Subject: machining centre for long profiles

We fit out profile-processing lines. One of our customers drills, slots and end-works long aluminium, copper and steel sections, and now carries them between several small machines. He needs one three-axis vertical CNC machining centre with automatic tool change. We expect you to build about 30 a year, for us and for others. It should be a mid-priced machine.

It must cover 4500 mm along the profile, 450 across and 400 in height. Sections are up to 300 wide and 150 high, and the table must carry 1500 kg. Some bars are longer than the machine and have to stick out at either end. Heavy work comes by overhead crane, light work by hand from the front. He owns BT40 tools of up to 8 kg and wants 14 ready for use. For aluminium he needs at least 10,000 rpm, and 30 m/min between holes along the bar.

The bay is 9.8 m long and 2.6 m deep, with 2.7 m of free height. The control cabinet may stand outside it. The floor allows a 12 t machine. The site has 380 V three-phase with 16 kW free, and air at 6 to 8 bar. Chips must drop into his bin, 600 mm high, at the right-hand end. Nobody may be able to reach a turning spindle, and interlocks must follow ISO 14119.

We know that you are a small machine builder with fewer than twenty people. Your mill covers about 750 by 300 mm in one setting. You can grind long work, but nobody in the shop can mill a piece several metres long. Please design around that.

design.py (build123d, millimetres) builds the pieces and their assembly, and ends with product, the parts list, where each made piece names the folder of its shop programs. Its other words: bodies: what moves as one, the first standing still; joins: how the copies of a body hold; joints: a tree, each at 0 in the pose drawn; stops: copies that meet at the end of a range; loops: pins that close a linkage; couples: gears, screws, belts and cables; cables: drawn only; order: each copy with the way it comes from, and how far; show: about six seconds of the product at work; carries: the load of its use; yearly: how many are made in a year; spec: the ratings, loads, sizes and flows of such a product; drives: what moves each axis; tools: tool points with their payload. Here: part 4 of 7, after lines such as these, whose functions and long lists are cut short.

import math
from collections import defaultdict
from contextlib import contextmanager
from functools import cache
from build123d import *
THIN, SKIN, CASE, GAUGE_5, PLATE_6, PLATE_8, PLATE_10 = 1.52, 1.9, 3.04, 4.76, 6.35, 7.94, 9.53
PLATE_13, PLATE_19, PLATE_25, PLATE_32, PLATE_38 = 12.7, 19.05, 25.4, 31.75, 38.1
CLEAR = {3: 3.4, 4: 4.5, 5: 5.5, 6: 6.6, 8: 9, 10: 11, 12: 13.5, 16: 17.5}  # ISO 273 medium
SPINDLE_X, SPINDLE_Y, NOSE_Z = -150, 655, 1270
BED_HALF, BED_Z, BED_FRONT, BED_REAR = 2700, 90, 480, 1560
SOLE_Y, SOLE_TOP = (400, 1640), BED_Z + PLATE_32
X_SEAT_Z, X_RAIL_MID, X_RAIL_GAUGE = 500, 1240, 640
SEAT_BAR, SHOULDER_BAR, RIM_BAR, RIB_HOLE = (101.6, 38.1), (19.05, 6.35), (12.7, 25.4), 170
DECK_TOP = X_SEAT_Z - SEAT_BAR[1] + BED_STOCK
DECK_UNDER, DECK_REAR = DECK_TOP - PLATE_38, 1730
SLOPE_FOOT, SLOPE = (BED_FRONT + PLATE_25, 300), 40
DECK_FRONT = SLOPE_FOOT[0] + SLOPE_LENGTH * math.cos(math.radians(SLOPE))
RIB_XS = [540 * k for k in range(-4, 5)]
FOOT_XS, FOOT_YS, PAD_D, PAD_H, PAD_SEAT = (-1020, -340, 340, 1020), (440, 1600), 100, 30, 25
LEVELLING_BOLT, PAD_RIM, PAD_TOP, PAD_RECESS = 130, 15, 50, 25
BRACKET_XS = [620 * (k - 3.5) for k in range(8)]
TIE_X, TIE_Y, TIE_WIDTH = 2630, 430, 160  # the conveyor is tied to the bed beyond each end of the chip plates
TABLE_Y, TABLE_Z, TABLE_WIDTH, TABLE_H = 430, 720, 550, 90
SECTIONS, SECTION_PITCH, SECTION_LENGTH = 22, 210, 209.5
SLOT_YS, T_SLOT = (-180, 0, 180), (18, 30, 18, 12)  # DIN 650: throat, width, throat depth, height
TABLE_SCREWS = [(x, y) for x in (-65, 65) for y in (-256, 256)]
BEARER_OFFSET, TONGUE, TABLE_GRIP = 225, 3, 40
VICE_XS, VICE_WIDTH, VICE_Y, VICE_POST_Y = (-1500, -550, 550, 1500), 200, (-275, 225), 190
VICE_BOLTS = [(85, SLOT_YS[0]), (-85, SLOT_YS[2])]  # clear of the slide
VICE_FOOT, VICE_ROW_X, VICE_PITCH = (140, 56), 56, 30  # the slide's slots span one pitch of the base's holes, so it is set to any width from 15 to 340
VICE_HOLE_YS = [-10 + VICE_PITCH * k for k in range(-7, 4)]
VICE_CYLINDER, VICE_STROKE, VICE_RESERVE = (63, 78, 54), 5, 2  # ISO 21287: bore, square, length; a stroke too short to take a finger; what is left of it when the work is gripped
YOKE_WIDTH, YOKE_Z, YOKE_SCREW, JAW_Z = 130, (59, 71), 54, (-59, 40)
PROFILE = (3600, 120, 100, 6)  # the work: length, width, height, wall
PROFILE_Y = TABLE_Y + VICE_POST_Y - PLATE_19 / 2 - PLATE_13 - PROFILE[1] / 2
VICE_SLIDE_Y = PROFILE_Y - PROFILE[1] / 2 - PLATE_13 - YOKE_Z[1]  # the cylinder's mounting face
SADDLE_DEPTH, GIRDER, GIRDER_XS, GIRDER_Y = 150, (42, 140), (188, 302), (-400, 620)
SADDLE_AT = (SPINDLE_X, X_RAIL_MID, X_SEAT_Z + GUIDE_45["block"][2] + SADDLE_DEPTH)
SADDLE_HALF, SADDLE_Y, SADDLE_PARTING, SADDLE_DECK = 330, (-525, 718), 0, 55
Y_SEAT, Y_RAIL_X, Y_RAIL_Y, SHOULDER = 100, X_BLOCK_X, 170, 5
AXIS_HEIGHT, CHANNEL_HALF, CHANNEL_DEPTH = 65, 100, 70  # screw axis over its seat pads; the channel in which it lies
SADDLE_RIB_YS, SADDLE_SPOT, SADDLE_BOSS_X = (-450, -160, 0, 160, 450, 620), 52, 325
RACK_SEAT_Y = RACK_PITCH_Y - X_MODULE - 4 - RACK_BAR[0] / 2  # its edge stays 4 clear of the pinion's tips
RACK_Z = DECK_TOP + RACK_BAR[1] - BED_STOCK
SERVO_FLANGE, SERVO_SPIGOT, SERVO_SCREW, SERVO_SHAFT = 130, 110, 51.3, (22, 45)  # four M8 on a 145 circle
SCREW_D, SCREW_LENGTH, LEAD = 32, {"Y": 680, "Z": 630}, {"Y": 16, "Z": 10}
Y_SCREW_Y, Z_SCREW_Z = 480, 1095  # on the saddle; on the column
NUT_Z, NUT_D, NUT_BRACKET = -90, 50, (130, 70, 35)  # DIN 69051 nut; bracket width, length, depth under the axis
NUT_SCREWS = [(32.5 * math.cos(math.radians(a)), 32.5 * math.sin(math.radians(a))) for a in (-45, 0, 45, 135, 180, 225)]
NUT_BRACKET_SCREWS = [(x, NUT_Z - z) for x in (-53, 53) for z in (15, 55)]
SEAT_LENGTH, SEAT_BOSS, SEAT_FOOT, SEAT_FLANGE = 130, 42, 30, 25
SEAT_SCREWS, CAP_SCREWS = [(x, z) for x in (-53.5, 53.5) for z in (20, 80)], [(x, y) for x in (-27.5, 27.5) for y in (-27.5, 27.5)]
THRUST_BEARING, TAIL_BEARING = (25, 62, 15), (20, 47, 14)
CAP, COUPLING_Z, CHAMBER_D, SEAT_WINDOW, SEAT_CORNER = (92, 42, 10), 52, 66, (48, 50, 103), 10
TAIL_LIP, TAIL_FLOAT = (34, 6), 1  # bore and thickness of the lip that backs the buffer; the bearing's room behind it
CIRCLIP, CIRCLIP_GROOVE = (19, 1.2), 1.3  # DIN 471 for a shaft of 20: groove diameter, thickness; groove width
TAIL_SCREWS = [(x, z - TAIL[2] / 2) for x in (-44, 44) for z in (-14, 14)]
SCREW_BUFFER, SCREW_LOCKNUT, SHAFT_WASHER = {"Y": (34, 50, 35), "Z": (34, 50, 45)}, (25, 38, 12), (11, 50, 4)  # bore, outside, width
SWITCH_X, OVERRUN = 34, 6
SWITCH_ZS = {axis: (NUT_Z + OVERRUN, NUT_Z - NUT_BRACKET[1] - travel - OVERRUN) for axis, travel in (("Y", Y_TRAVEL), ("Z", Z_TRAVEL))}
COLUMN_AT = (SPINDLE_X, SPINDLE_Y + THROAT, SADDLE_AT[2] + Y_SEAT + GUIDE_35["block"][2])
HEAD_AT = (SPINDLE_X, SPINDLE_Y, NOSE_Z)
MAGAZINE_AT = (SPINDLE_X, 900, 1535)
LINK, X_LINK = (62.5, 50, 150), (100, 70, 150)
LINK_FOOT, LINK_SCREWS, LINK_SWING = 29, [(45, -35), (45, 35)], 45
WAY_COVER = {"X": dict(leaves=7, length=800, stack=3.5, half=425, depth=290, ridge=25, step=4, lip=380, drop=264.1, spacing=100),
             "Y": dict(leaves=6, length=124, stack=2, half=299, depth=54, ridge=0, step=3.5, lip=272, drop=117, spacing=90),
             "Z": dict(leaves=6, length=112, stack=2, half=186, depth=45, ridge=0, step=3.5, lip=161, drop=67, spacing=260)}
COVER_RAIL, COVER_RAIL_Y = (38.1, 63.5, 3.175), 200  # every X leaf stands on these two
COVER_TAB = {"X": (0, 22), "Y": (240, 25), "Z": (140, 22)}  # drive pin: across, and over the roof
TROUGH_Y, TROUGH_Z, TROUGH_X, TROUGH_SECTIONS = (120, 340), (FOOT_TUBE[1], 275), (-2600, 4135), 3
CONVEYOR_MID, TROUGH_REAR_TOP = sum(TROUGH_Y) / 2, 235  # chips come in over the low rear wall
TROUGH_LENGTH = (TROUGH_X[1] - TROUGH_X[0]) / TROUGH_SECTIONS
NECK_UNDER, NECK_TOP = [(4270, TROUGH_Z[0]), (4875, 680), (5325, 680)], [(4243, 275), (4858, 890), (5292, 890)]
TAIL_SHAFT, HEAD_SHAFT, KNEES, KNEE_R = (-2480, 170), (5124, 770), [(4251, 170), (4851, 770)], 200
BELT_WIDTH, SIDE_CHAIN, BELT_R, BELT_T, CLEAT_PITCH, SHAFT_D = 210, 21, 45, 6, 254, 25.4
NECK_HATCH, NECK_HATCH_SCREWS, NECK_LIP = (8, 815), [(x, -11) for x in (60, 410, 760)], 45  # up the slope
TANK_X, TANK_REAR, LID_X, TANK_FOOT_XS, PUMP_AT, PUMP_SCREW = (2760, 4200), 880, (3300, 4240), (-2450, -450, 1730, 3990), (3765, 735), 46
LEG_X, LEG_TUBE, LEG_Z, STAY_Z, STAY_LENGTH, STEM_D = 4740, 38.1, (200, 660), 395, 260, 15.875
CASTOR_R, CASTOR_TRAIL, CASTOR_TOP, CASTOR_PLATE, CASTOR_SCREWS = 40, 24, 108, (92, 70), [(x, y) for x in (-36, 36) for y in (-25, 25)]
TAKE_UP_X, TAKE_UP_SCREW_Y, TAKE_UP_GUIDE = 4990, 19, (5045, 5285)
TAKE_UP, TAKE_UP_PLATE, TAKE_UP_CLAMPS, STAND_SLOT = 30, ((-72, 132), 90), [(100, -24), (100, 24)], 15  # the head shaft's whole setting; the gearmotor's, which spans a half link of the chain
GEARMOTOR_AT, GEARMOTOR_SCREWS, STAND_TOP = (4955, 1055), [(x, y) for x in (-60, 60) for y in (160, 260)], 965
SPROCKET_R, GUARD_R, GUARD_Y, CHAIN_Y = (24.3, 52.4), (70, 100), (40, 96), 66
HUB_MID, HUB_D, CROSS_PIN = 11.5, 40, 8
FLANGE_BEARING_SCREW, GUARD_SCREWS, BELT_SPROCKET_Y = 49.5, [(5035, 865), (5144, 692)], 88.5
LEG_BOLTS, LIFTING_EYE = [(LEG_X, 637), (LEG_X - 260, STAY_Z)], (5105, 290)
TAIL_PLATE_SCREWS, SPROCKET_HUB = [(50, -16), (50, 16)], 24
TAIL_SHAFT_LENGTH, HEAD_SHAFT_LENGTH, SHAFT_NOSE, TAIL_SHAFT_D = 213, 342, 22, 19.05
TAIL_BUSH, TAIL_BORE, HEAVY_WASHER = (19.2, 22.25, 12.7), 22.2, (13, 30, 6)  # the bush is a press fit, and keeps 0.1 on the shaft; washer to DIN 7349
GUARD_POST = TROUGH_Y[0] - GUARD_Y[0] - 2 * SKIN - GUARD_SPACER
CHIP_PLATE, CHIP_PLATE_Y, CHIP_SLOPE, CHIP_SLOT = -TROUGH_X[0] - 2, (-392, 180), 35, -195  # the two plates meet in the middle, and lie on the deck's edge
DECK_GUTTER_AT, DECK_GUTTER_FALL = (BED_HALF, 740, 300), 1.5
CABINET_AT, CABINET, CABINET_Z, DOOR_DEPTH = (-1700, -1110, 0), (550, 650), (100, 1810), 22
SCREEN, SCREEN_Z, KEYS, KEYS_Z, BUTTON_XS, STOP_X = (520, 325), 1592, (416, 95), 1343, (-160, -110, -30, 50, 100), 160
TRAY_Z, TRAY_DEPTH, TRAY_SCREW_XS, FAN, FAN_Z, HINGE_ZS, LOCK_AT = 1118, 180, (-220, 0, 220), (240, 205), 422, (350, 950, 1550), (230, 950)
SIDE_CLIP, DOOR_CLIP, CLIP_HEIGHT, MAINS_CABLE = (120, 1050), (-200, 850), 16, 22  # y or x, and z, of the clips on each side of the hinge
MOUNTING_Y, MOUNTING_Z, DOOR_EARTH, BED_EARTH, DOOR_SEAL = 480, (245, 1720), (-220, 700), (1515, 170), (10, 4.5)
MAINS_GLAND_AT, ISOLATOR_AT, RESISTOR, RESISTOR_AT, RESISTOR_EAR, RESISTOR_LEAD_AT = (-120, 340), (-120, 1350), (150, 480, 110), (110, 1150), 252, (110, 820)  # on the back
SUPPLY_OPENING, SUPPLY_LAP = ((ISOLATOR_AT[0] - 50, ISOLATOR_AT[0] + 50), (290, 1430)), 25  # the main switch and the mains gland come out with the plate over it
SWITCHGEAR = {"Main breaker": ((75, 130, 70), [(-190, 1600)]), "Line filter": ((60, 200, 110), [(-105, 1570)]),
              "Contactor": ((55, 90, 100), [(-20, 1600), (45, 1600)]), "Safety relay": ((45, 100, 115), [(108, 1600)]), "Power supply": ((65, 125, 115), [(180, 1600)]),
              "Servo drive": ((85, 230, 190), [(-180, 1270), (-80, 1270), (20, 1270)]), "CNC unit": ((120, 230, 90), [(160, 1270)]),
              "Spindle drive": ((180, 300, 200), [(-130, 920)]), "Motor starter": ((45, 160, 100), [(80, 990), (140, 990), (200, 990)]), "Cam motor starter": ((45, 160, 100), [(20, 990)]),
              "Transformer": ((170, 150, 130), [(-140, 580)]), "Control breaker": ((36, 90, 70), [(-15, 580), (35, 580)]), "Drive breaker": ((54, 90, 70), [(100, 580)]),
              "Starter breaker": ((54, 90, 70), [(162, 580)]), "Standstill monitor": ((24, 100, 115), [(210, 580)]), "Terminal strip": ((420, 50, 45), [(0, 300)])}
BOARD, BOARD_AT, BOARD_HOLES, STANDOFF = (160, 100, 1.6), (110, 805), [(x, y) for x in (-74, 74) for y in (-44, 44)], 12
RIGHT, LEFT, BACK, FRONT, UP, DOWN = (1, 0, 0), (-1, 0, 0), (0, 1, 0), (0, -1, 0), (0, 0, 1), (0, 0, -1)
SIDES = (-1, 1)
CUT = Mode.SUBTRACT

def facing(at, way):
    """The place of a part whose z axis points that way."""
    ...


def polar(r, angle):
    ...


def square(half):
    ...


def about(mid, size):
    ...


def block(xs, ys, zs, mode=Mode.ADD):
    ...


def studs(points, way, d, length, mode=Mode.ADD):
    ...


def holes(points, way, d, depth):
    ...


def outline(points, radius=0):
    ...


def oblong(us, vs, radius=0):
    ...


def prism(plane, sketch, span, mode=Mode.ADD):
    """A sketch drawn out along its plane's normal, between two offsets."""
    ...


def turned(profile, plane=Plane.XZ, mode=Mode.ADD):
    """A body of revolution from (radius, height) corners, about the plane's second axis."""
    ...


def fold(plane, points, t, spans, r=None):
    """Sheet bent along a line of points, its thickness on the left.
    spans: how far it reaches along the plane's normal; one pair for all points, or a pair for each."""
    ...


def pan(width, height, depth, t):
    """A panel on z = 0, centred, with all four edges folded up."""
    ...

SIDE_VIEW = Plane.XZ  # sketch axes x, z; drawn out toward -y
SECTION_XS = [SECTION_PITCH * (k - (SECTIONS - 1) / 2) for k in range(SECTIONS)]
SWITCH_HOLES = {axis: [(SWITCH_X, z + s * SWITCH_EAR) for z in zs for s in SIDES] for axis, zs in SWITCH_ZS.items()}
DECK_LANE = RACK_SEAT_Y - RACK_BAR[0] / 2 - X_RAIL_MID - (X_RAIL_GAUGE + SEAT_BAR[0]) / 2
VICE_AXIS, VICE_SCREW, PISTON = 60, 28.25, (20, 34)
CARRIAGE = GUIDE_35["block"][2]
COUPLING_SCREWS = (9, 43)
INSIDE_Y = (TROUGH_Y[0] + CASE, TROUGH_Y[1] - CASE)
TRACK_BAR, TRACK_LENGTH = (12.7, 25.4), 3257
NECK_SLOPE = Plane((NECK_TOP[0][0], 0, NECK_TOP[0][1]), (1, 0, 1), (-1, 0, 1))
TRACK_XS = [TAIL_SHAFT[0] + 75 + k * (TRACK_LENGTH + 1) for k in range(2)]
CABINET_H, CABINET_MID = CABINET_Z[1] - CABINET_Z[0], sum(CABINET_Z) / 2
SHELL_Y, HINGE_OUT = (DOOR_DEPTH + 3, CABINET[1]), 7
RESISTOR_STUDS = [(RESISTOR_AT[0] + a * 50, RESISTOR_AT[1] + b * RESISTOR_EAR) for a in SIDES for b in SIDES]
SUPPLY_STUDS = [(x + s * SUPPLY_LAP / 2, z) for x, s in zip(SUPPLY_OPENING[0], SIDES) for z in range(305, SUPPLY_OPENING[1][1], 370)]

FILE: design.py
@cache
def make_supply_plate():
    with BuildPart() as plate:
        prism(SIDE_VIEW, oblong(*[(low - SUPPLY_LAP, high + SUPPLY_LAP) for low, high in SUPPLY_OPENING], 6), (-THIN, 0))
        for spots, d in (([MAINS_GLAND_AT], 50.5), ([ISOLATOR_AT], 22.5), (SUPPLY_STUDS, CLEAR[5])):
            holes([(x, 0, z) for x, z in spots], BACK, d, THIN)
    return plate.part


@cache
def make_air_baffle():
    """Shuts the room behind the mounting plate from below, so that the fan's air rises past the drives."""
    with BuildPart() as baffle:
        prism(Plane.XY, oblong(about(0, CABINET[0] - 10), (MOUNTING_Y, CABINET[1] - 4), 3), (MOUNTING_Z[0] - THIN, MOUNTING_Z[0]))
    return baffle.part


@cache
def make_braking_resistor():
    """In its slotted steel cage, which stands off the wall y = 0 on two feet."""
    width, height, depth = RESISTOR
    with BuildPart() as resistor:
        block(about(0, width), (20, depth), about(0, height))
        block(about(0, width - 2), (21, depth - 1), about(0, height - 2), CUT)
        for k in range(-5, 6):
            for s in SIDES:
                block(about(12 * k, 6), (85, depth), (s * 20, s * height), CUT)
        block(about(0, 60), (45, 75), about(0, height))
        for s in SIDES:
            block(about(0, width), (0, 21), (s * (height / 2 - 2), s * height / 2))
            block(about(0, width), (0, 2), (s * height / 2, s * (RESISTOR_EAR + 10)))
        holes([(x - RESISTOR_AT[0], 0, z - RESISTOR_AT[1]) for x, z in RESISTOR_STUDS], BACK, CLEAR[5], 2)
    return resistor.part


@cache
def make_isolator_handle():
    """Padlockable; its plate bears on z = 0, and its neck takes a ring nut and then the switch."""
    with BuildPart() as handle:
        prism(Plane.XY, oblong(about(0, 66), about(0, 66), 6), (0, 5))
        turned([(0, -26), (8, -26), (8, -16), (11, -16), (11, 5), (28, 5), (26, 18), (0, 18)])
        prism(Plane.XY, oblong(about(0, 14), about(0, 60), 5), (18, 38))
        holes([(-7, 20, 28)], RIGHT, 8, 14)
    return handle.part


@cache
def make_isolator():
    with BuildPart() as switch:
        block(about(0, 70), about(0, 90), (-80, -16))
        holes([(0, 0, -16)], DOWN, 16, 10)
    return switch.part


@cache
def make_mounting_plate():
    half = CABINET[0] / 2 - THIN
    with BuildPart() as plate:
        fold(Plane.XY, [(-half, 35), (-half, 0), (half, 0), (half, 35)], CASE, MOUNTING_Z)
        holes([(x, 0, z) for name in SWITCHGEAR for x, z in switchgear_screws(name)], BACK, 5, CASE)
        holes([(BOARD_AT[0] + x, 0, BOARD_AT[1] + z) for x, z in BOARD_HOLES], BACK, 4.2, CASE)
    return plate.part


def switchgear_screws(name):
    (_, height, _), places = SWITCHGEAR[name]
    return [(x, z + s * (height / 2 + 9)) for x, z in places for s in SIDES]


@cache
def make_switchgear(name):
    """Its back on y = 0, a fixing ear above and below, a terminal shelf at each end, and cooling slots where it is large."""
    width, height, depth = SWITCHGEAR[name][0]
    with BuildPart() as unit:
        block(about(0, width), (-0.7 * depth, 0), about(0, height))
        block(about(0, width), (-depth, 0), about(0, 0.7 * height))
        block(about(0, min(width, 40)), (-3, 0), about(0, height + 34))
        holes([(0, 0, s * (height / 2 + 9)) for s in SIDES], FRONT, CLEAR[5], 3)
        if depth > 150:
            for k in range(1, int(width // 12)):
                block(about(k * 12 - width / 2, 7), (-55, -8), about(0, height), CUT)
    return unit.part


@cache
def make_relay_board():
    with BuildPart() as board:
        prism(Plane.XY, oblong(about(0, BOARD[0]), about(0, BOARD[1])), (0, BOARD[2]))
        holes([(x, y, 0) for x, y in BOARD_HOLES], UP, 3.2, BOARD[2])
    return board.part

SCREEN_SCREWS = [(x * (SCREEN[0] / 2 - 14), SCREEN_Z + z * (SCREEN[1] / 2 - 12)) for x in SIDES for z in SIDES]
FAN_SCREWS = [(x * (FAN[0] / 2 - 9), FAN_Z + z * (FAN[1] / 2 - 9)) for x in SIDES for z in SIDES]


@cache
def make_cabinet_door():
    """Its outer face is z = 0; y is the height from its middle."""
    at = lambda x, z: (-x, z - CABINET_MID, 0)
    with BuildPart() as door:
        pan(CABINET[0], CABINET_H, DOOR_DEPTH, THIN)
        for (width, height), z in (((SCREEN[0] - 50, SCREEN[1] - 44), SCREEN_Z), ((FAN[0] - 36, FAN[1] - 36), FAN_Z)):
            prism(Plane.XY, oblong(about(0, width), about(z - CABINET_MID, height), 4), (0, THIN), CUT)
        holes([at(x, z) for x, z in SCREEN_SCREWS + FAN_SCREWS] + [at(x, TRAY_Z - 18) for x in TRAY_SCREW_XS], UP, CLEAR[5], THIN)
        holes([at(x, KEYS_Z) for x in (*BUTTON_XS, STOP_X)] + [at(*LOCK_AT)], UP, 22.5, THIN)
        holes([at(0, TRAY_Z + 70)], UP, 20.5, THIN)
        holes([at(*DOOR_EARTH)], UP, 5, THIN)
    return door.part


@cache
def make_button_plate():
    with BuildPart() as plate:
        prism(SIDE_VIEW, oblong(about(0, KEYS[0]), about(0, KEYS[1]), 6), (0, THIN))
        holes([(x, 0, 0) for x in (*BUTTON_XS, STOP_X)], FRONT, 22.5, THIN)
    return plate.part


@cache
def make_push_button(head):
    """22 mm operator; its collar bears on z = 0."""
    with BuildPart() as button:
        stop = head > 30
        turned([(0, -45), (10, -45), (10, -16), (11, -16), (11, 0), (30 if stop else 15, 0), (30 if stop else 15, 2), (14, 2), (14, 14 if stop else 9), (head / 2, 18 if stop else 9), (head / 2, 28 if stop else 12), (0, 32 if stop else 12)])
    return button.part


@cache
def make_screen_bezel():
    with BuildPart() as monitor:
        prism(SIDE_VIEW, oblong(about(0, SCREEN[0]), about(0, SCREEN[1]), 6), (0, 12))
        prism(SIDE_VIEW, oblong(about(0, SCREEN[0] - 52), about(0, SCREEN[1] - 46), 4), (-45, 0))
        prism(SIDE_VIEW, oblong(about(0, SCREEN[0] - 53), about(0, SCREEN[1] - 53)), (7, 12), CUT)
        holes([(x, 0, z - SCREEN_Z) for x, z in SCREEN_SCREWS], FRONT, 5, 9)
    return monitor.part


@cache
def make_screen_glass():
    with BuildPart() as glass:
        prism(SIDE_VIEW, oblong(about(0, SCREEN[0] - 56), about(0, SCREEN[1] - 56)), (8, 11))
    return glass.part


@cache
def make_screen_tape():
    """The glass's soft bed."""
    with BuildPart() as tape:
        prism(SIDE_VIEW, oblong(about(0, SCREEN[0] - 56), about(0, SCREEN[1] - 56)), (7, 8))
        prism(SIDE_VIEW, oblong(about(0, SCREEN[0] - 72), about(0, SCREEN[1] - 72)), (7, 8), CUT)
    return tape.part


@cache
def make_filter_fan():
    with BuildPart() as fan:
        prism(SIDE_VIEW, oblong(about(0, FAN[0]), about(0, FAN[1]), 6), (0, 12))
        prism(SIDE_VIEW, oblong(about(0, FAN[0] - 38), about(0, FAN[1] - 38), 4), (-60, 0))
        for k in range(-5, 6):
            block(about(0, FAN[0] - 50), (-12, -3), about(14 * k, 8), CUT)
        holes([(0, 6, 0)], BACK, 150, 54)  # the fan, behind its filter mat
        holes([(x, 0, z - FAN_Z) for x, z in FAN_SCREWS], FRONT, 5, 9)
    return fan.part


@cache
def make_keyboard_tray():
    with BuildPart() as tray:
        fold(Plane.YZ, [(-TRAY_DEPTH, 14), (-TRAY_DEPTH, 0), (-SKIN, 0), (-SKIN, -32)], SKIN, about(0, CABINET[0] - 20))
        holes([(x, 0, -18) for x in TRAY_SCREW_XS], FRONT, CLEAR[5], SKIN)
    return tray.part


@cache
def make_keyboard():
    with BuildPart() as keyboard:
        prism(Plane.XY, oblong(about(0, 380), about(0, 130), 6), (0, 12))
        with BuildSketch(Plane.XY.offset(12)):
            with GridLocations(24, 23, 15, 5):
                Rectangle(20, 19)
        extrude(amount=4)
    return keyboard.part


@cache
def make_mouse():
    with BuildPart() as mouse:
        with BuildSketch():
            SlotOverall(108, 60, rotation=90)
        extrude(amount=34)
        fillet(mouse.edges().group_by(Axis.Z)[-1], 22)
    return mouse.part


@cache
def make_hinge_wall_leaf():
    """The wall's half of a weld-on hinge; the pin is the z axis."""
    with BuildPart() as leaf:
        block((3, HINGE_OUT), (2, 22), (-40, 0))
        turned([(3.48, -40), (6, -40), (6, 0), (3.48, 0)])
    return leaf.part


@cache
def make_hinge_pin():
    with BuildPart() as pin:
        turned([(0, -38), (2.5, -38), (3.5, -36), (3.5, 40.3), (6, 40.3), (5, 44), (0, 44)])
    return pin.part


@cache
def make_hinge_door_leaf():
    with BuildPart() as leaf:
        block((3, HINGE_OUT), (-20, -2), (0.1, 40.1))
        turned([(3.55, 0.1), (6, 0.1), (6, 40.1), (3.55, 40.1)])
    return leaf.part


CAM_Y = SHELL_Y[0] + THIN  # the cam lies behind the side's flange


@cache
def make_lock_cam():
    """With the lock's spindle; the door's outer face is y = 0."""
    with BuildPart() as cam:
        prism(Plane.YZ, outline([(CAM_Y, -4.6), (CAM_Y + 2.5, -11), (CAM_Y + 4, -11), (CAM_Y + 4, 11), (CAM_Y + 2.5, 11), (CAM_Y, 4.6)]), (-9, 33))  # its ramps draw the door in
        studs([(0, CAM_Y, 0)], FRONT, 9, CAM_Y + 4)
        block(about(0, 2), (-4, 0), about(0, 10), CUT)
    return cam.part


@cache
def make_cable_clip():
    """Stuck on z = 0; the cables run along x."""
    with BuildPart() as clip:
        block(about(0, 30), about(0, 30), (0, 3))
        studs([(-6, 0, CLIP_HEIGHT)], RIGHT, 28, 12)
        holes([(-6, 0, CLIP_HEIGHT)], RIGHT, 22, 12)
    return clip.part


@cache
def make_earth_lug():
    """Ring lug and its toothed washer, on z = 0; the barrel points along x."""
    with BuildPart() as lug:
        prism(Plane.XY, oblong((-5.5, 14), about(0, 11), 5), (0, 1.6))
        studs([(10, 0, 3.5)], RIGHT, 6, 10)
        holes([(0, 0, 0)], UP, 5.3, 1.6)
    return lug.part


@cache
def make_door_seal():
    """Stuck on the shell's front, y = 0; the door's rim presses a third of it in."""
    width, thick = DOOR_SEAL
    with BuildPart() as seal:
        prism(SIDE_VIEW, oblong(about(0, CABINET[0]), about(CABINET_MID, CABINET_H), 3), (0, thick))
        prism(SIDE_VIEW, oblong(about(0, CABINET[0] - 2 * width), about(CABINET_MID, CABINET_H - 2 * width), 3), (0, thick), CUT)
    return seal.part


@cache
def make_door_lock():
    with BuildPart() as lock:
        turned([(4.55, 0.1 - CAM_Y), (9, 0.1 - CAM_Y), (9, -16), (11, -16), (11, 0), (14, 0), (13, 5), (4.55, 5)])
    return lock.part


@cache
def make_eye_bolt():
    """DIN 580, M16."""
    with BuildPart() as eye:
        turned([(0, -27), (8, -27), (8, 0), (17.5, 0), (15, 12), (0, 12)])
        with Locations((0, 0, 34)):
            Torus(24.5, 7, rotation=(90, 0, 0))
    return eye.part


@cache
def make_cabinet_foot():
    with BuildPart() as foot:
        turned([(0, 0), (36, 0), (36, 10), (14, 26), (8, 26), (8, 135), (0, 135)])
    return foot.part


@cache
def make_gland(bore):
    with BuildPart() as gland:
        turned([(bore / 2, -14), (25, -14), (25, 0), (31, 0), (31, 10), (27, 12), (27, 36), (bore / 2, 36)])
    return gland.part


# ---------------------------------------------------------------- where each copy goes, what holds it, and in which order

PLACES, BODIES, FASTENERS = defaultdict(list), defaultdict(list), {}
JOINS, JOINTS, STOPS, LOOPS, COUPLES, DRIVES, ORDER = [], [], [], [], [], [], [[]]
HERE = Location()


def frame(origin, x, z):
    return Location(Plane(origin, x, z))


def point(at, p=(0, 0, 0)):
    return [round(v, 3) for v in (at * Pos(*p)).position]


def heading(at, way):
    return [round(v, 6) for v in (at * Pos(*way)).position - at.position]


def place(name, body, *places):
    copies = []
    for at in places:
        PLACES[name].append(at if isinstance(at, Location) else Pos(*at))
        copies.append(f"{name}-{len(PLACES[name])}")
    BODIES[body] += copies
    return copies


def put(copies, way=None, travel=None, **more):
    ORDER[-1].append({"put": list(copies), **({"from": list(way), "travel": travel} if way else {}), **more})
    return copies


def put_each(copies, way, travel):
    for copy in copies:
        put([copy], way, travel)
    return copies


@contextmanager
def group(name, way=None, travel=None):
    """What is put inside is built aside, and comes in as one."""
    ORDER.append([])
    yield
    steps = ORDER.pop()
    ORDER[-1].append({"group": name, "steps": steps})
    put(["@" + name], way, travel)


def join(kind, these, those):
    """One copy to many, or pair by pair."""
    JOINS.extend([a, b, kind] for a, b in zip(these * (len(those) // len(these) or 1), those * (len(these) // len(those) or 1)))


def fasten(name, standard, body, points, way, travel, at=HERE, onward=None):
    """onward: a second move, for one that has no straight way out."""
    FASTENERS[name] = {"bought": standard}
    copies = place(name, body, *[at * facing(p, way) for p in points])
    return put(copies, path=[[travel * v for v in heading(at, way)], list(onward)]) if onward else put(copies, heading(at, way), travel)


def cap_screws(d, length, body, points, way, at=HERE, sunk=0):
    """way: where the heads point; sunk: how deep they lie in their counterbores."""
    return fasten(f"Cap screw M{d}x{length}", f"ISO4762 M{d}x{length}", body, points, way, length + sunk + 4, at)


def button_screws(d, length, body, points, way, at=HERE, onward=None):
    return fasten(f"Button screw M{d}x{length}", f"ISO7380 M{d}x{length}", body, points, way, length + 3, at, onward)


def nuts(d, body, points, way, travel, at=HERE):
    return fasten(f"Nut M{d}", f"ISO4032 M{d}", body, points, way, travel, at)


def washers(d, body, points, way, at=HERE):
    return fasten(f"Washer M{d}", f"ISO7089 M{d}", body, points, way, 10, at)


def dowels(d, length, body, points, way, at=HERE):
    return fasten(f"Dowel {d}x{length}", f"ISO2338 {d}x{length}", body, points, way, length + 10, at)


def clinch_studs(length, body, sheet, points, way, at=HERE):
    copies = fasten(f"Stud M5x{length}", f"STUD M5x{length}", body, points, way, length + 3, at)
    join("press", sheet, copies)


def joint(name, kind, on, moves, at, axis, span=None, **more):
    JOINTS.append({"name": name, "type": kind, "on": on, "moves": moves, "at": list(at), "axis": list(axis), **({"range": list(span)} if span else {}), **more})


def drive(name, by, rated, peak, speed, brake=False):
    DRIVES.append({"joint": name, "by": by, "rated": rated, "peak": peak, "speed": speed, "brake": brake})


def place_unit(name, body, at):
    """An air unit comes with its pressure switch."""
    return place(name, body, at) + (place("Pressure switch", body, at) if name == "Air unit" else [])


def fit_shaft_end(body, at):
    """A washer and screw keep the hub of a hanging shaft on its shoulder."""
    put(place("Shaft washer", body, at * Pos(0, 0, -SHAFT_WASHER[2])), DOWN, 10)
    cap_screws(10, 20, body, [(0, 0, -SHAFT_WASHER[2])], DOWN, at)


def fit_way_cover(axis, label, body, carriage, at, end, way_in):
    """at: the frame of leaf 0; end: how far from it the fixed leaf's foot stands."""
    cover = WAY_COVER[axis]
    last = cover["leaves"] - 1
    spacing, band = (end - cover["length"]) / last, min(15, cover["length"] / 25)
    bodies = [f"{label} leaf {k + 1}" for k in range(last)] + [body]
    leaves = [place(f"{axis} cover leaf {k + 1}", bodies[k], at * Pos(-k * spacing, 0, 0))[0] for k in range(last + 1)]
    put(leaves, *way_in)
    cap_screws(6, 12, body, [(-end - 14, s * cover["spacing"] / 2, 3 - cover["drop"]) for s in SIDES], UP, at)
    for k in range(last)[::-1]:
        joint(bodies[k], "slide", bodies[k + 1], bodies[k], point(at, (-k * spacing - cover["length"], 0, -k * cover["step"])), heading(at, RIGHT), (round(cover["stack"] - spacing, 2), round(cover["length"] - 2 * band - spacing, 2)))
    reach = SADDLE_HALF + 1 - SADDLE_BOSS_X if axis == "X" else 0
    LOOPS.append({"between": [bodies[0], carriage], "at": point(at, (-2, *COVER_TAB[axis])), "axis": heading(at, RIGHT)})
    return at * facing((reach, *COVER_TAB[axis]), LEFT)


def fit_cover_pin(name, carriage, at):
    put(place(name, carriage, at), heading(at, UP), 25)


BUFFER_NAMES = {"Y": "Screw buffer", "Z": "Long screw buffer"}


def tail_bearing_place(axis):
    return Pos(0, 0, -SCREW_LENGTH[axis] - TAIL_LIP[1] - TAIL_FLOAT - TAIL_BEARING[2])


def fit_screw_tail(axis, body, at):
    """What lies in the channel before the carriage comes on."""
    put(place("Limit switch", body, *[at * frame((SWITCH_X, -CHANNEL_DEPTH, z), UP, BACK) for z in SWITCH_ZS[axis]]), heading(at, BACK), 150)
    cap_screws(4, 12, body, [(x, 6 - CHANNEL_DEPTH, z) for x, z in SWITCH_HOLES[axis]], BACK, at, 20)
    with group(f"{axis} tail seat", heading(at, BACK), 150):
        seat = put(place("Tail seat", body, at * Pos(0, 0, -SCREW_LENGTH[axis])))
        ring = at * tail_bearing_place(axis)
        outer, inner = place("Tail bearing outer ring", body, ring), place("Tail bearing inner ring", f"{axis} screw", ring)
        put(outer + inner, heading(at, DOWN), 40)
        join("press", seat, outer)  # a push fit in 47 H7, in which the ring floats as the screw warms
        join("glue", seat, put(place(BUFFER_NAMES[axis], body, at * Pos(0, 0, -SCREW_LENGTH[axis])), heading(at, UP), 20))
    cap_screws(10, 45, body, [(x, SEAT_FOOT - AXIS_HEIGHT, z - SCREW_LENGTH[axis]) for x, z in TAIL_SCREWS], BACK, at, 20)
    return inner


def fit_nut_bracket(carriage, at):
    put(place("Nut bracket", carriage, at), heading(at, FRONT), 100)
    cap_screws(10, 45, carriage, [(x, CARRIAGE - SEAT_FOOT, z) for x, z in NUT_BRACKET_SCREWS], FRONT, at, 20)


def fit_ball_screw(axis, body, carriage, at, tail_ring):
    turning, out = f"{axis} screw", heading(at, UP)
    screw, nut = place(f"{axis} ball screw", turning, at), place(f"{axis} ball nut", carriage, at * Pos(0, 0, NUT_Z))
    put(screw + nut, out, 850)
    join("press", screw, tail_ring)
    join("snap", put(place("Circlip", turning, at * tail_bearing_place(axis) * Pos(0, 0, -CIRCLIP_GROOVE)), heading(at, DOWN), 40), screw)
    cap_screws(8, 30, carriage, [(x, y, NUT_Z + 14) for x, y in NUT_SCREWS], UP, at)
    with group(f"{axis} motor seat", out, 200):
        put(place("Motor seat", body, at))
        for k in (1, 0):
            ring = at * Pos(0, 0, k * THRUST_BEARING[2])
            inner = place("Thrust bearing inner ring", turning, ring)
            put(inner + place("Thrust bearing outer ring", body, ring), heading(at, DOWN), 45)
            join("press", screw, inner)
        cap = put(place("Bearing cap", body, at), heading(at, DOWN), 20)
        cap_screws(6, 20, body, [(x, y, -CAP[2]) for x, y in CAP_SCREWS], DOWN, at)
        join("glue", cap, put(place(BUFFER_NAMES[axis], body, at * Pos(0, 0, -CAP[2] - SCREW_BUFFER[axis][2])), heading(at, DOWN), 20))
    cap_screws(10, 45, body, [(x, SEAT_FOOT - AXIS_HEIGHT, z) for x, z in SEAT_SCREWS], BACK, at, 10)
    put(place("Screw locknut", turning, at * Pos(0, 0, 2 * THRUST_BEARING[2])), out, 120)
    coupling = put(place("Coupling", turning, at * Pos(0, 0, COUPLING_Z)), out, 100)
    flange = at * Pos(0, 0, SEAT_LENGTH)
    servo, rotor = place(f"{axis} servo", body, flange * Rot(0, 0, {"Y": 0, "Z": 90}[axis])), place(f"{axis} servo rotor", turning, flange)
    put(servo + rotor, out, 80)
    cap_screws(8, 25, body, [(x, y, 12) for x, y in square(SERVO_SCREW)], UP, flange)
    cap_screws(5, 16, turning, [(18, 8, COUPLING_Z + z) for z in COUPLING_SCREWS], BACK, at, 40)
    join("clamp", coupling, screw + rotor)
    joint(turning, "hinge", body, turning, point(at), out)
    COUPLES.append({"follows": turning, "drive": axis, "ratio": -360 / LEAD[axis], "between": screw + nut, "unit": True})
    return servo + rotor


def fit_chain(name, x, pins, headings, base, carriage, starts, ends, plates, way, reach=0):
    """starts, ends: the x and z axes of the two end brackets; plates: how thick their seats are; reach."""
    spot = lambda k: (SPINDLE_X + x, *pins[k])
    bodies = [f"{name} link {k + 1}" for k in range(len(headings))]
    links = [place("Chain link", bodies[k], frame(spot(k), (0, *polar(1, h)), (0, *polar(1, h - 90))))[0] for k, h in enumerate(headings)]
    brackets = {base: frame(spot(0), *starts), carriage: frame(spot(-1), *ends)}
    put(place("Chain pin bracket", base, brackets[base]) + place("Long chain eye bracket" if reach else "Chain eye bracket", carriage, brackets[carriage]), way, 300)
    for (body, at), out, plate in zip(brackets.items(), (0, reach), plates):
        button_screws(6, 16 if plate < 6 else 12, body, [(out + a, b, 1 - LINK[1] / 2) for a, b in LINK_SCREWS], UP, at)
        if plate < 6:
            nuts(6, body, [(out + a, b, -LINK_FOOT - plate) for a, b in LINK_SCREWS], DOWN, 15, at)
    for k, (before, h) in enumerate(zip(headings[:1] + headings, headings)):
        put([links[k]], in_place="opened")  # its cheeks spring over its neighbours' pins
        joint(bodies[k], "hinge", bodies[k - 1] if k else base, bodies[k], spot(k), RIGHT, (before - h - LINK_SWING, before - h + LINK_SWING), limp=True)
    LOOPS.append({"between": [bodies[-1], carriage], "at": list(spot(-1)), "axis": list(RIGHT)})
    return bodies


HALVES = [s * BED_HALF / 2 for s in SIDES]
HANDS = dict(zip(SIDES, ("Left", "Right")))
X_RAIL_YS = [X_RAIL_MID + s * X_RAIL_GAUGE / 2 for s in SIDES]
SLOPE_AT = Pos(0, *SLOPE_FOOT) * Rot(SLOPE, 0, 0)
CHIP_PLATE_AT = Pos(0, DECK_FRONT, DECK_TOP) * Rot(CHIP_SLOPE, 0, 0)
SADDLE, COLUMN, HEAD, MAGAZINE = Pos(*SADDLE_AT), Pos(*COLUMN_AT), Pos(*HEAD_AT), Pos(*MAGAZINE_AT)
SADDLE_SOLE = SADDLE * Pos(0, 0, -SADDLE_DEPTH)
Y_SET, Z_SET = SADDLE * frame((0, Y_SCREW_Y, Y_SEAT), LEFT, BACK), COLUMN * frame((0, 0, Z_SCREW_Z), LEFT, UP)
CAB = Location(CABINET_AT, (0, 0, 90))


def weld_bed():
    soles = put_each(place("Sole plate", "bed", *[(x, 0, BED_Z) for x in HALVES]), UP, 50)
    ribs = put(place("Bed rib", "bed", *[(x, 0, 0) for x in RIB_XS]), UP, 50)
    ends = put(place("Bed end", "bed", *[(s * (BED_HALF - PLATE_25 / 2), 0, 0) for s in SIDES]), UP, 50)
    join("weld", soles[:1], soles[1:])
    for k, side in enumerate(SIDES):
        inner = [rib for rib, x in zip(ribs, RIB_XS) if side * x >= 0] + [ends[k]]
        skins = (put(place("Bed front wall", "bed", (HALVES[k], BED_FRONT, SOLE_TOP)), FRONT, 150) + put(place(f"{HANDS[side]} bed rear wall", "bed", (0, BED_REAR - PLATE_25, 0)), BACK, 150)
                 + put(place("Bed slope", "bed", Pos(HALVES[k], 0, 0) * SLOPE_AT), heading(SLOPE_AT, UP), 300) + put(place(f"{HANDS[side]} bed deck", "bed", (0, 0, DECK_UNDER)), UP, 100))
        for plate in [soles[k]] + skins:
            join("weld", [plate], inner)
        join("weld", [soles[k]], skins[:2])
        join("weld", skins[1:2], skins[3:])
    brackets = put(place("Table bracket", "bed", *[(x, 0, 0) for x in BRACKET_XS]), UP, 300)
    join("weld", brackets, [f"Bed slope-{1 + (x > 0)}" for x in BRACKET_XS])
    decks = ["Left bed deck-1", "Right bed deck-1"]
    join("weld", brackets, [decks[x > 0] for x in BRACKET_XS])
    join("weld", put(place("Deck rim", "bed", (0, X_RAIL_YS[0] - (SEAT_BAR[0] + RIM_BAR[0]) / 2 - DECK_LANE, DECK_TOP)), UP, 150), decks)
    for s in SIDES:
        plate = put(place("Chip plate", "bed", CHIP_PLATE_AT * Location((0, 0, CASE / 2), (0, 90 - 90 * s, 0))), heading(CHIP_PLATE_AT, FRONT), 600)
        join("weld", plate, [bracket for bracket, x in zip(brackets, BRACKET_XS) if s * x > 0])
    for bearer in put(place("Table bearer", "bed", *[Location((0, TABLE_Y + s * BEARER_OFFSET, TABLE_Z - TABLE_H), (0, 0, 90 + 90 * s)) for s in SIDES]), UP, 100):
        join("weld", [bearer], brackets)
    seats = put(place("Rail seat", "bed", *[(0, y, X_SEAT_Z) for y in X_RAIL_YS]) + place("Rack seat", "bed", (0, RACK_SEAT_Y, RACK_Z)), UP, 100)
    for seat in seats:
        join("weld", [seat], decks)
    join("weld", seats[:2], put(place("Rail shoulder", "bed", *[(0, y, X_SEAT_Z) for y in X_RAIL_YS]), UP, 50))
    join("weld", decks[:1], put(place("Deck dam", "bed", *[Location((20 - BED_HALF, X_RAIL_MID + s * (X_RAIL_GAUGE + SEAT_BAR[0] + DECK_LANE) / 2, DECK_TOP), (0, 0, 90)) for s in SIDES]), UP, 60))
    for s, deck in zip(SIDES, decks):
        join("weld", [deck], put(place("Cover rail", "bed", *[Location((0, X_RAIL_MID + a * COVER_RAIL_Y, DECK_TOP + COVER_RAIL[1] / 2), (0, 0, 90 - 90 * s)) for a in SIDES]), UP, 100))
    join("weld", ends[1:], put(place("Deck gutter", "bed", Location(DECK_GUTTER_AT, (DECK_GUTTER_FALL, 0, 0))), RIGHT, 50))
    feet = [(x + a, y) for x in HALVES for a in FOOT_XS for y in FOOT_YS]
    nuts(24, "bed", [(x, y, SOLE_TOP) for x, y in feet], UP, 60)
    bolts = fasten("Levelling bolt", f"ISO4017 M24x{LEVELLING_BOLT}", "bed", [(x, y, PAD_SEAT + LEVELLING_BOLT) for x, y in feet], UP, LEVELLING_BOLT)
    join("rests", bolts, put(place("Levelling pad", "bed", *[(x, y, 0) for x, y in feet]), DOWN, 30))


def fit_conveyor():
    (y0, y1), (z0, z1) = TROUGH_Y, TROUGH_Z
    starts = [TROUGH_X[0] + k * TROUGH_LENGTH for k in range(TROUGH_SECTIONS)]
    axle = lambda at, y, way=BACK: frame((at[0], y, at[1]), RIGHT, way)
    with group("conveyor", FRONT, 1200):
        troughs = put_each([place(name, "bed", (x, 0, 0))[0] for name, x in zip(("Tail trough", "Trough", "Strainer trough"), starts)], RIGHT, 50)
        join("weld", troughs[:-1], troughs[1:])
        feet = put(place("Tank foot", "bed", *[Location((x, y0, z0 / 2), (0, 0, 90)) for x in TANK_FOOT_XS]), DOWN, 30)
        join("weld", feet, [troughs[int((x - TROUGH_X[0]) // TROUGH_LENGTH)] for x in TANK_FOOT_XS])
        join("weld", put(place("Tank tie", "bed", *[(s * TIE_X, 0, SOLE_TOP) for s in SIDES]), BACK, 30), troughs[::2])
        floor = put(place("Neck floor", "bed", HERE), RIGHT, 50)
        join("weld", troughs[2:], floor)
        sides = [put(place("Neck side", "bed", (0, y, 0)), way, 50)[0] for y, way in ((y0, FRONT), (y1 - CASE, BACK))]
        join("weld", floor, sides)
        join("weld", troughs[2:], sides)
        for top in (-BELT_R - BELT_T, BELT_R):  # under the return run and under the loaded one
            for bar in put(place("Track bar", "bed", *[(x, y + s * TRACK_BAR[0] / 2, TAIL_SHAFT[1] + top - 0.5) for y, s in zip(INSIDE_Y, (1, -1)) for x in TRACK_XS]), UP, 220):
                join("weld", [bar], troughs[1:2])
        for name in ("Lower knee guide", "Knee track", "Upper knee guide"):
            join("weld", sides, put(place(name, "bed", (0, INSIDE_Y[0], 0), (0, INSIDE_Y[1] - PLATE_13, 0)), UP, 300))
        with group("tail shaft", UP, 200):
            shaft = put(place("Tail shaft", "tail shaft", axle(TAIL_SHAFT, CONVEYOR_MID - TAIL_SHAFT_LENGTH / 2)))
            tail = [put(place("Tail sprocket", "tail shaft", axle(TAIL_SHAFT, CONVEYOR_MID + s * BELT_SPROCKET_Y - PLATE_10 / 2)), (0, s, 0), 50)[0] for s in SIDES]
            join("weld", shaft, tail)
            plates = []
            for y, s in zip((INSIDE_Y[0], INSIDE_Y[1] - PLATE_13), SIDES):
                with group(f"tail plate {len(plates) + 1}", (0, s, 0), 30):
                    plates += put(place("Tail plate", "bed", (TAIL_SHAFT[0], y, TAIL_SHAFT[1])))
                    join("press", plates[-1:], put(place("Tail bush", "bed", axle(TAIL_SHAFT, y)), (0, s, 0), 15))
        for y, s in zip(TROUGH_Y, SIDES):  # with thread sealant
            button_screws(8, 12, "bed", [(TAIL_SHAFT[0] + a, y, TAIL_SHAFT[1] + b) for a, b in TAIL_PLATE_SCREWS], (0, s, 0))
        join("weld", troughs[:1], put(place("Trough end", "bed", (TROUGH_X[0], 0, 0)), LEFT, 30))
        head, hubs = [], [axle(HEAD_SHAFT, CONVEYOR_MID + s * (BELT_SPROCKET_Y - PLATE_10 / 2), (0, -s, 0)) for s in SIDES]
        for s, hub in zip(SIDES, hubs):
            with group(f"belt sprocket {len(head) + 1}", UP, 200):
                head += put(place("Belt sprocket", "head shaft", axle(HEAD_SHAFT, CONVEYOR_MID + s * BELT_SPROCKET_Y - PLATE_10 / 2)))
                join("weld", head[-1:], put(place("Sprocket hub", "head shaft", hub), (0, -s, 0), 30))
        shaft = put(place("Head shaft", "head shaft", axle(HEAD_SHAFT, CHAIN_Y - SHAFT_NOSE)), FRONT, 350)
        for hub in hubs:
            join("press", shaft, dowels(CROSS_PIN, HUB_D, "head shaft", [(-HUB_D / 2, 0, SPROCKET_HUB / 2)], RIGHT, hub))
        lugs = [frame((TAKE_UP_X, CONVEYOR_MID + s * (y1 - y0) / 2, HEAD_SHAFT[1]), RIGHT, (0, s, 0)) for s in SIDES]
        for s, side, lug in zip(SIDES, sides, lugs):
            guides = place("Take-up guide", "bed", *[(0, CONVEYOR_MID + s * (y1 - y0 + PLATE_13) / 2, HEAD_SHAFT[1] + a * (TAKE_UP_PLATE[1] + 1 + PLATE_13) / 2) for a in SIDES])
            join("weld", [side], put(place("Take-up lug", "bed", lug) + guides, (0, s, 0), 40))
        join("weld", sides[:1], put(place("Guard post", "bed", *[facing((x, y0, z), FRONT) for x, z in GUARD_SCREWS]), FRONT, 100))
        belt = put(place("Conveyor belt", "bed", (0, CONVEYOR_MID, 0)), in_place="threaded")
        cover = put(place("Neck cover", "bed", HERE), (1, 0, 1), 300)
        join("weld", cover, sides)
        join("weld", troughs[2:], put(place("Trough lid", "bed", (0, 0, z1)), BACK, 300))
        join("weld", cover, put(place("Motor stand", "bed", HERE), UP, 50))
        put(place("Eye bolt", "bed", (*LIFTING_EYE, NECK_TOP[1][1])), UP, 40)
        nuts(16, "bed", [(*LIFTING_EYE, NECK_TOP[1][1] - CASE)], DOWN, 30)
        put(place("Neck hatch", "bed", NECK_SLOPE.location), (-1, 0, 1), 60)
        for y, s in zip(TROUGH_Y, SIDES):
            button_screws(5, 6, "bed", [(a, y + s * SKIN, b) for a, b in NECK_HATCH_SCREWS], (0, s, 0), NECK_SLOPE.location)
        leg_ys = (y0 - LEG_TUBE / 2, y1 + LEG_TUBE / 2)
        with group("leg frame", DOWN, 400):
            brace = put(place("Leg brace", "bed", Location((LEG_X, y0, LEG_Z[0] + 28), (0, 0, 90))))
            legs = put(place("Leg", "bed", *[frame((LEG_X, y, LEG_Z[0]), UP, LEFT) for y in leg_ys]), UP, 100)
            stays = put(place("Leg stay", "bed", *[(LEG_X - LEG_TUBE / 2 - STAY_LENGTH, y, STAY_Z) for y in leg_ys]), LEFT, 30)
            caps = put(place("Leg cap", "bed", *[(LEG_X, y, LEG_Z[0]) for y in leg_ys]), DOWN, 30)
            stems = put(place("Leg stem", "bed", *[(LEG_X, y, CASTOR_TOP + PLATE_6) for y in leg_ys]), DOWN, 30)
            soles = put(place("Castor plate", "bed", *[(LEG_X, y, CASTOR_TOP) for y in leg_ys]), DOWN, 30)
            for a, b in ((brace, legs), (stays, legs), (caps, legs), (stems, caps), (soles, stems)):
                join("weld", a, b)
        for y, s in zip(TROUGH_Y, SIDES):
            cap_screws(8, 50, "bed", [(x, y + s * LEG_TUBE, z) for x, z in LEG_BOLTS], (0, s, 0))
        with group("tank", BACK, 100):
            tank = put(place("Tank", "bed", (sum(TANK_X) / 2, (y1 + TANK_REAR) / 2, z0)))
            for x, s in zip((TANK_X[0], TANK_X[1] - CASE), SIDES):
                join("weld", tank, put(place("Tank end", "bed", (x, 0, 0)), (s, 0, 0), 30))
        join("weld", tank, troughs[2:] + put(place("Tank foot", "bed", *[Location((x, TANK_REAR - (y1 - y0), z0 / 2), (0, 0, 90)) for x in (TANK_X[0] + 150, TANK_FOOT_XS[-1])]), DOWN, 30))
        join("weld", tank, put(place("Tank lid", "bed", (0, 0, z1)), UP, 100))
        for s, y, lug in zip(SIDES, (y0 - PLATE_13, y1), lugs):
            at = axle(HEAD_SHAFT, CONVEYOR_MID + s * ((y1 - y0) / 2 + PLATE_13), (0, s, 0))
            put(place("Take-up plate", "bed", (HEAD_SHAFT[0], y, HEAD_SHAFT[1])), (0, s, 0), 100)
            washers(8, "bed", [(a, b, 0) for a, b in TAKE_UP_CLAMPS], UP, at)
            cap_screws(8, 25, "bed", [(a, b, 1.6) for a, b in TAKE_UP_CLAMPS], UP, at)
            nuts(8, "bed", [(a, b, -PLATE_13 - CASE) for a, b in TAKE_UP_CLAMPS], DOWN, 20, at)
            put(place("Flange bearing", "bed", at) + place("Bearing insert", "head shaft", at), (0, s, 0), 100)
            put(place("Heavy washer", "bed", *[at * Pos(a * FLANGE_BEARING_SCREW, 0, 13) for a in SIDES]), (0, s, 0), 10)
            cap_screws(12, 30, "bed", [(a * FLANGE_BEARING_SCREW, 0, 13 + HEAVY_WASHER[2]) for a in SIDES], UP, at)
            fasten("Set screw M6x6", "ISO4026 M6x6", "head shaft", [(SHAFT_D / 2 + 6, 0, 31.5)], RIGHT, 10, at)
            nuts(10, "bed", [(-PLATE_13 / 2, 0, TAKE_UP_SCREW_Y)], LEFT, 30, lug)
            fasten("Take-up screw", "ISO4017 M10x120", "bed", [(HEAD_SHAFT[0] - FLANGE_BEARING_SCREW - 15.5 - TAKE_UP_X - 120, 0, TAKE_UP_SCREW_Y)], LEFT, 125, lug)
        at = Pos(GEARMOTOR_AT[0], 0, GEARMOTOR_AT[1])
        motor = put(place("Conveyor gearmotor", "bed", at) + place("Conveyor gearmotor shaft", "conveyor motor", at), UP, 50)
        cap_screws(8, 25, "bed", [(GEARMOTOR_AT[0] + x, y, STAND_TOP + 10) for x, y in GEARMOTOR_SCREWS], UP)
        nuts(8, "bed", [(GEARMOTOR_AT[0] + x, y, STAND_TOP - GAUGE_5) for x, y in GEARMOTOR_SCREWS], DOWN, 20)
        put(place("Chain guard back", "bed", (0, y0 - GUARD_POST - SKIN, 0)), FRONT, 70)
        put(place("Guard spacer", "bed", *[facing((x, y0 - GUARD_POST - SKIN, z), FRONT) for x, z in GUARD_SCREWS]), FRONT, 15)
        wheels = put(place("Motor sprocket", "conveyor motor", axle(GEARMOTOR_AT, CHAIN_Y)) + place("Head sprocket", "head shaft", axle(HEAD_SHAFT, CHAIN_Y)), FRONT, 50)
        fasten("Set screw M6x6", "ISO4026 M6x6", "conveyor motor", [(17, 0, -HUB_MID)], RIGHT, 15, axle(GEARMOTOR_AT, CHAIN_Y))
        join("press", shaft, dowels(CROSS_PIN, HUB_D, "head shaft", [(-HUB_D / 2, 0, -HUB_MID)], RIGHT, axle(HEAD_SHAFT, CHAIN_Y)))
        chain = put(place("Roller chain", "bed", (0, CHAIN_Y, 0)), in_place="wound")
        with group("chain guard", FRONT, 120):
            face = put(place("Chain guard face", "bed", (0, GUARD_Y[0], 0)))
            join("weld", face, put(place("Chain guard rim", "bed", (0, GUARD_Y[0], 0)), BACK, 20))
        button_screws(6, 12, "bed", [(x, GUARD_Y[0], z) for x, z in GUARD_SCREWS], FRONT)
        put(place("Castor", "bed", *[(LEG_X, y, 0) for y in leg_ys]) + place("Castor wheel", "bed", *[(LEG_X - CASTOR_TRAIL, y, CASTOR_R) for y in leg_ys]), DOWN, 30)
        button_screws(6, 10, "bed", [(LEG_X + a, y + b, CASTOR_TOP - 4) for y in leg_ys for a, b in CASTOR_SCREWS], DOWN)
        put(place("Coolant pump", "bed", (*PUMP_AT, z1 + GAUGE_5)), UP, 220)
        cap_screws(6, 16, "bed", [(PUMP_AT[0] + x, PUMP_AT[1] + y, z1 + GAUGE_5 + 10) for x, y in square(PUMP_SCREW)], UP)
    cap_screws(12, 25, "bed", [(s * TIE_X, TIE_Y, SOLE_TOP + PLATE_6) for s in SIDES], UP)
    joint("conveyor", "hinge", "bed", "head shaft", (HEAD_SHAFT[0], CONVEYOR_MID, HEAD_SHAFT[1]), BACK)
    joint("tail shaft", "hinge", "bed", "tail shaft", (TAIL_SHAFT[0], CONVEYOR_MID, TAIL_SHAFT[1]), BACK)
    joint("conveyor motor", "hinge", "bed", "conveyor motor", (GEARMOTOR_AT[0], 160, GEARMOTOR_AT[1]), BACK)
    COUPLES.append({"follows": "tail shaft", "drive": "conveyor", "between": [tail[0], head[0]], "belt": belt[0]})
    COUPLES.append({"follows": "conveyor motor", "drive": "conveyor", "between": wheels, "belt": chain[0]})
    drive("conveyor", motor, 100, 120, 30)  # the gearmotor's limiter slips at 60, and the chain doubles that; belt and chips ask 35

def fit_table():
    put(place("Table section", "bed", *[(x, TABLE_Y, TABLE_Z - TABLE_H) for x in SECTION_XS]), UP, 150)
    cap_screws(12, 60, "bed", [(x + a, TABLE_Y + b, TABLE_Z - TABLE_H + TABLE_GRIP) for x in SECTION_XS for a, b in TABLE_SCREWS], UP, sunk=TABLE_H - TABLE_GRIP)
    floor, rear = TABLE_Z + PLATE_19, TABLE_Y + VICE_POST_Y
    axis, hole = floor + VICE_AXIS, min((TABLE_Y + y for y in VICE_HOLE_YS), key=lambda y: abs(y - VICE_SLIDE_Y - VICE_FOOT[1] / 2))
    for x in VICE_XS[::-1]:
        put(place("T-nut", "bed", *[(x + a, TABLE_Y + y, TABLE_Z - T_SLOT[2]) for a, y in VICE_BOLTS]), LEFT, x + SECTIONS * SECTION_PITCH / 2 + 130)
    for k, x in enumerate(VICE_XS):
        with group(f"vice {k + 1}", UP, 100):
            base = put(place("Vice base", "bed", (x, TABLE_Y, TABLE_Z)))
            join("weld", base, put(place("Vice post", "bed", (x, rear, floor)), UP, 30))
    cap_screws(12, 45, "bed", [(x + a, TABLE_Y + y, floor) for x in VICE_XS for a, y in VICE_BOLTS], UP)
    put(place("Soft jaw", "bed", *[(x, rear - PLATE_19 / 2, axis) for x in VICE_XS]), UP, 100)
    cap_screws(8, 30, "bed", [(x + a, rear + PLATE_19 / 2, axis + b) for x in VICE_XS for a, b in square(VICE_SCREW)], BACK)
    for k, x in enumerate(VICE_XS):
        at, name = frame((x, VICE_SLIDE_Y, axis), RIGHT, BACK), f"vice {k + 1}"
        with group(f"{name} slide", UP, 150):
            post = put(place("Vice post", "bed", (x, VICE_SLIDE_Y - PLATE_19 / 2, floor)))
            join("weld", post, put(place("Vice foot", "bed", (x, VICE_SLIDE_Y, floor)), BACK, 30))
            cylinder = put(place("Vice cylinder", "bed", at) + place("Vice ram", name, at), BACK, 80)
            cap_screws(8, 30, "bed", [(a, b, -PLATE_19) for a, b in square(VICE_SCREW)], DOWN, at)
            put(place("Moving jaw", name, (x, VICE_SLIDE_Y + YOKE_Z[1], axis)), BACK, 30)
            cap_screws(8, 20, name, [(s * YOKE_SCREW, 0, YOKE_Z[0]) for s in SIDES], DOWN, at)
        joint(name, "slide", "bed", name, point(at, (0, 0, PISTON[1])), BACK, (VICE_RESERVE - VICE_STROKE, 0))  # the work stops the ram short of its full stroke
        drive(name, cylinder, 1800, 2400, 100)  # at 6 and 8 bar
    washers(10, "bed", [(x + s * VICE_ROW_X, hole, floor + PLATE_10) for x in VICE_XS for s in SIDES], UP)
    cap_screws(10, 30, "bed", [(x + s * VICE_ROW_X, hole, floor + PLATE_10 + 2) for x in VICE_XS for s in SIDES], UP)
    # The work lies on the vices' bases, and their jaws grip it
    join("rests", put(place("Profile", "bed", (-PROFILE[0] / 2, PROFILE_Y, floor + PROFILE[2] / 2)), UP, 150), [f"Vice base-{k + 1}" for k in range(len(VICE_XS))])
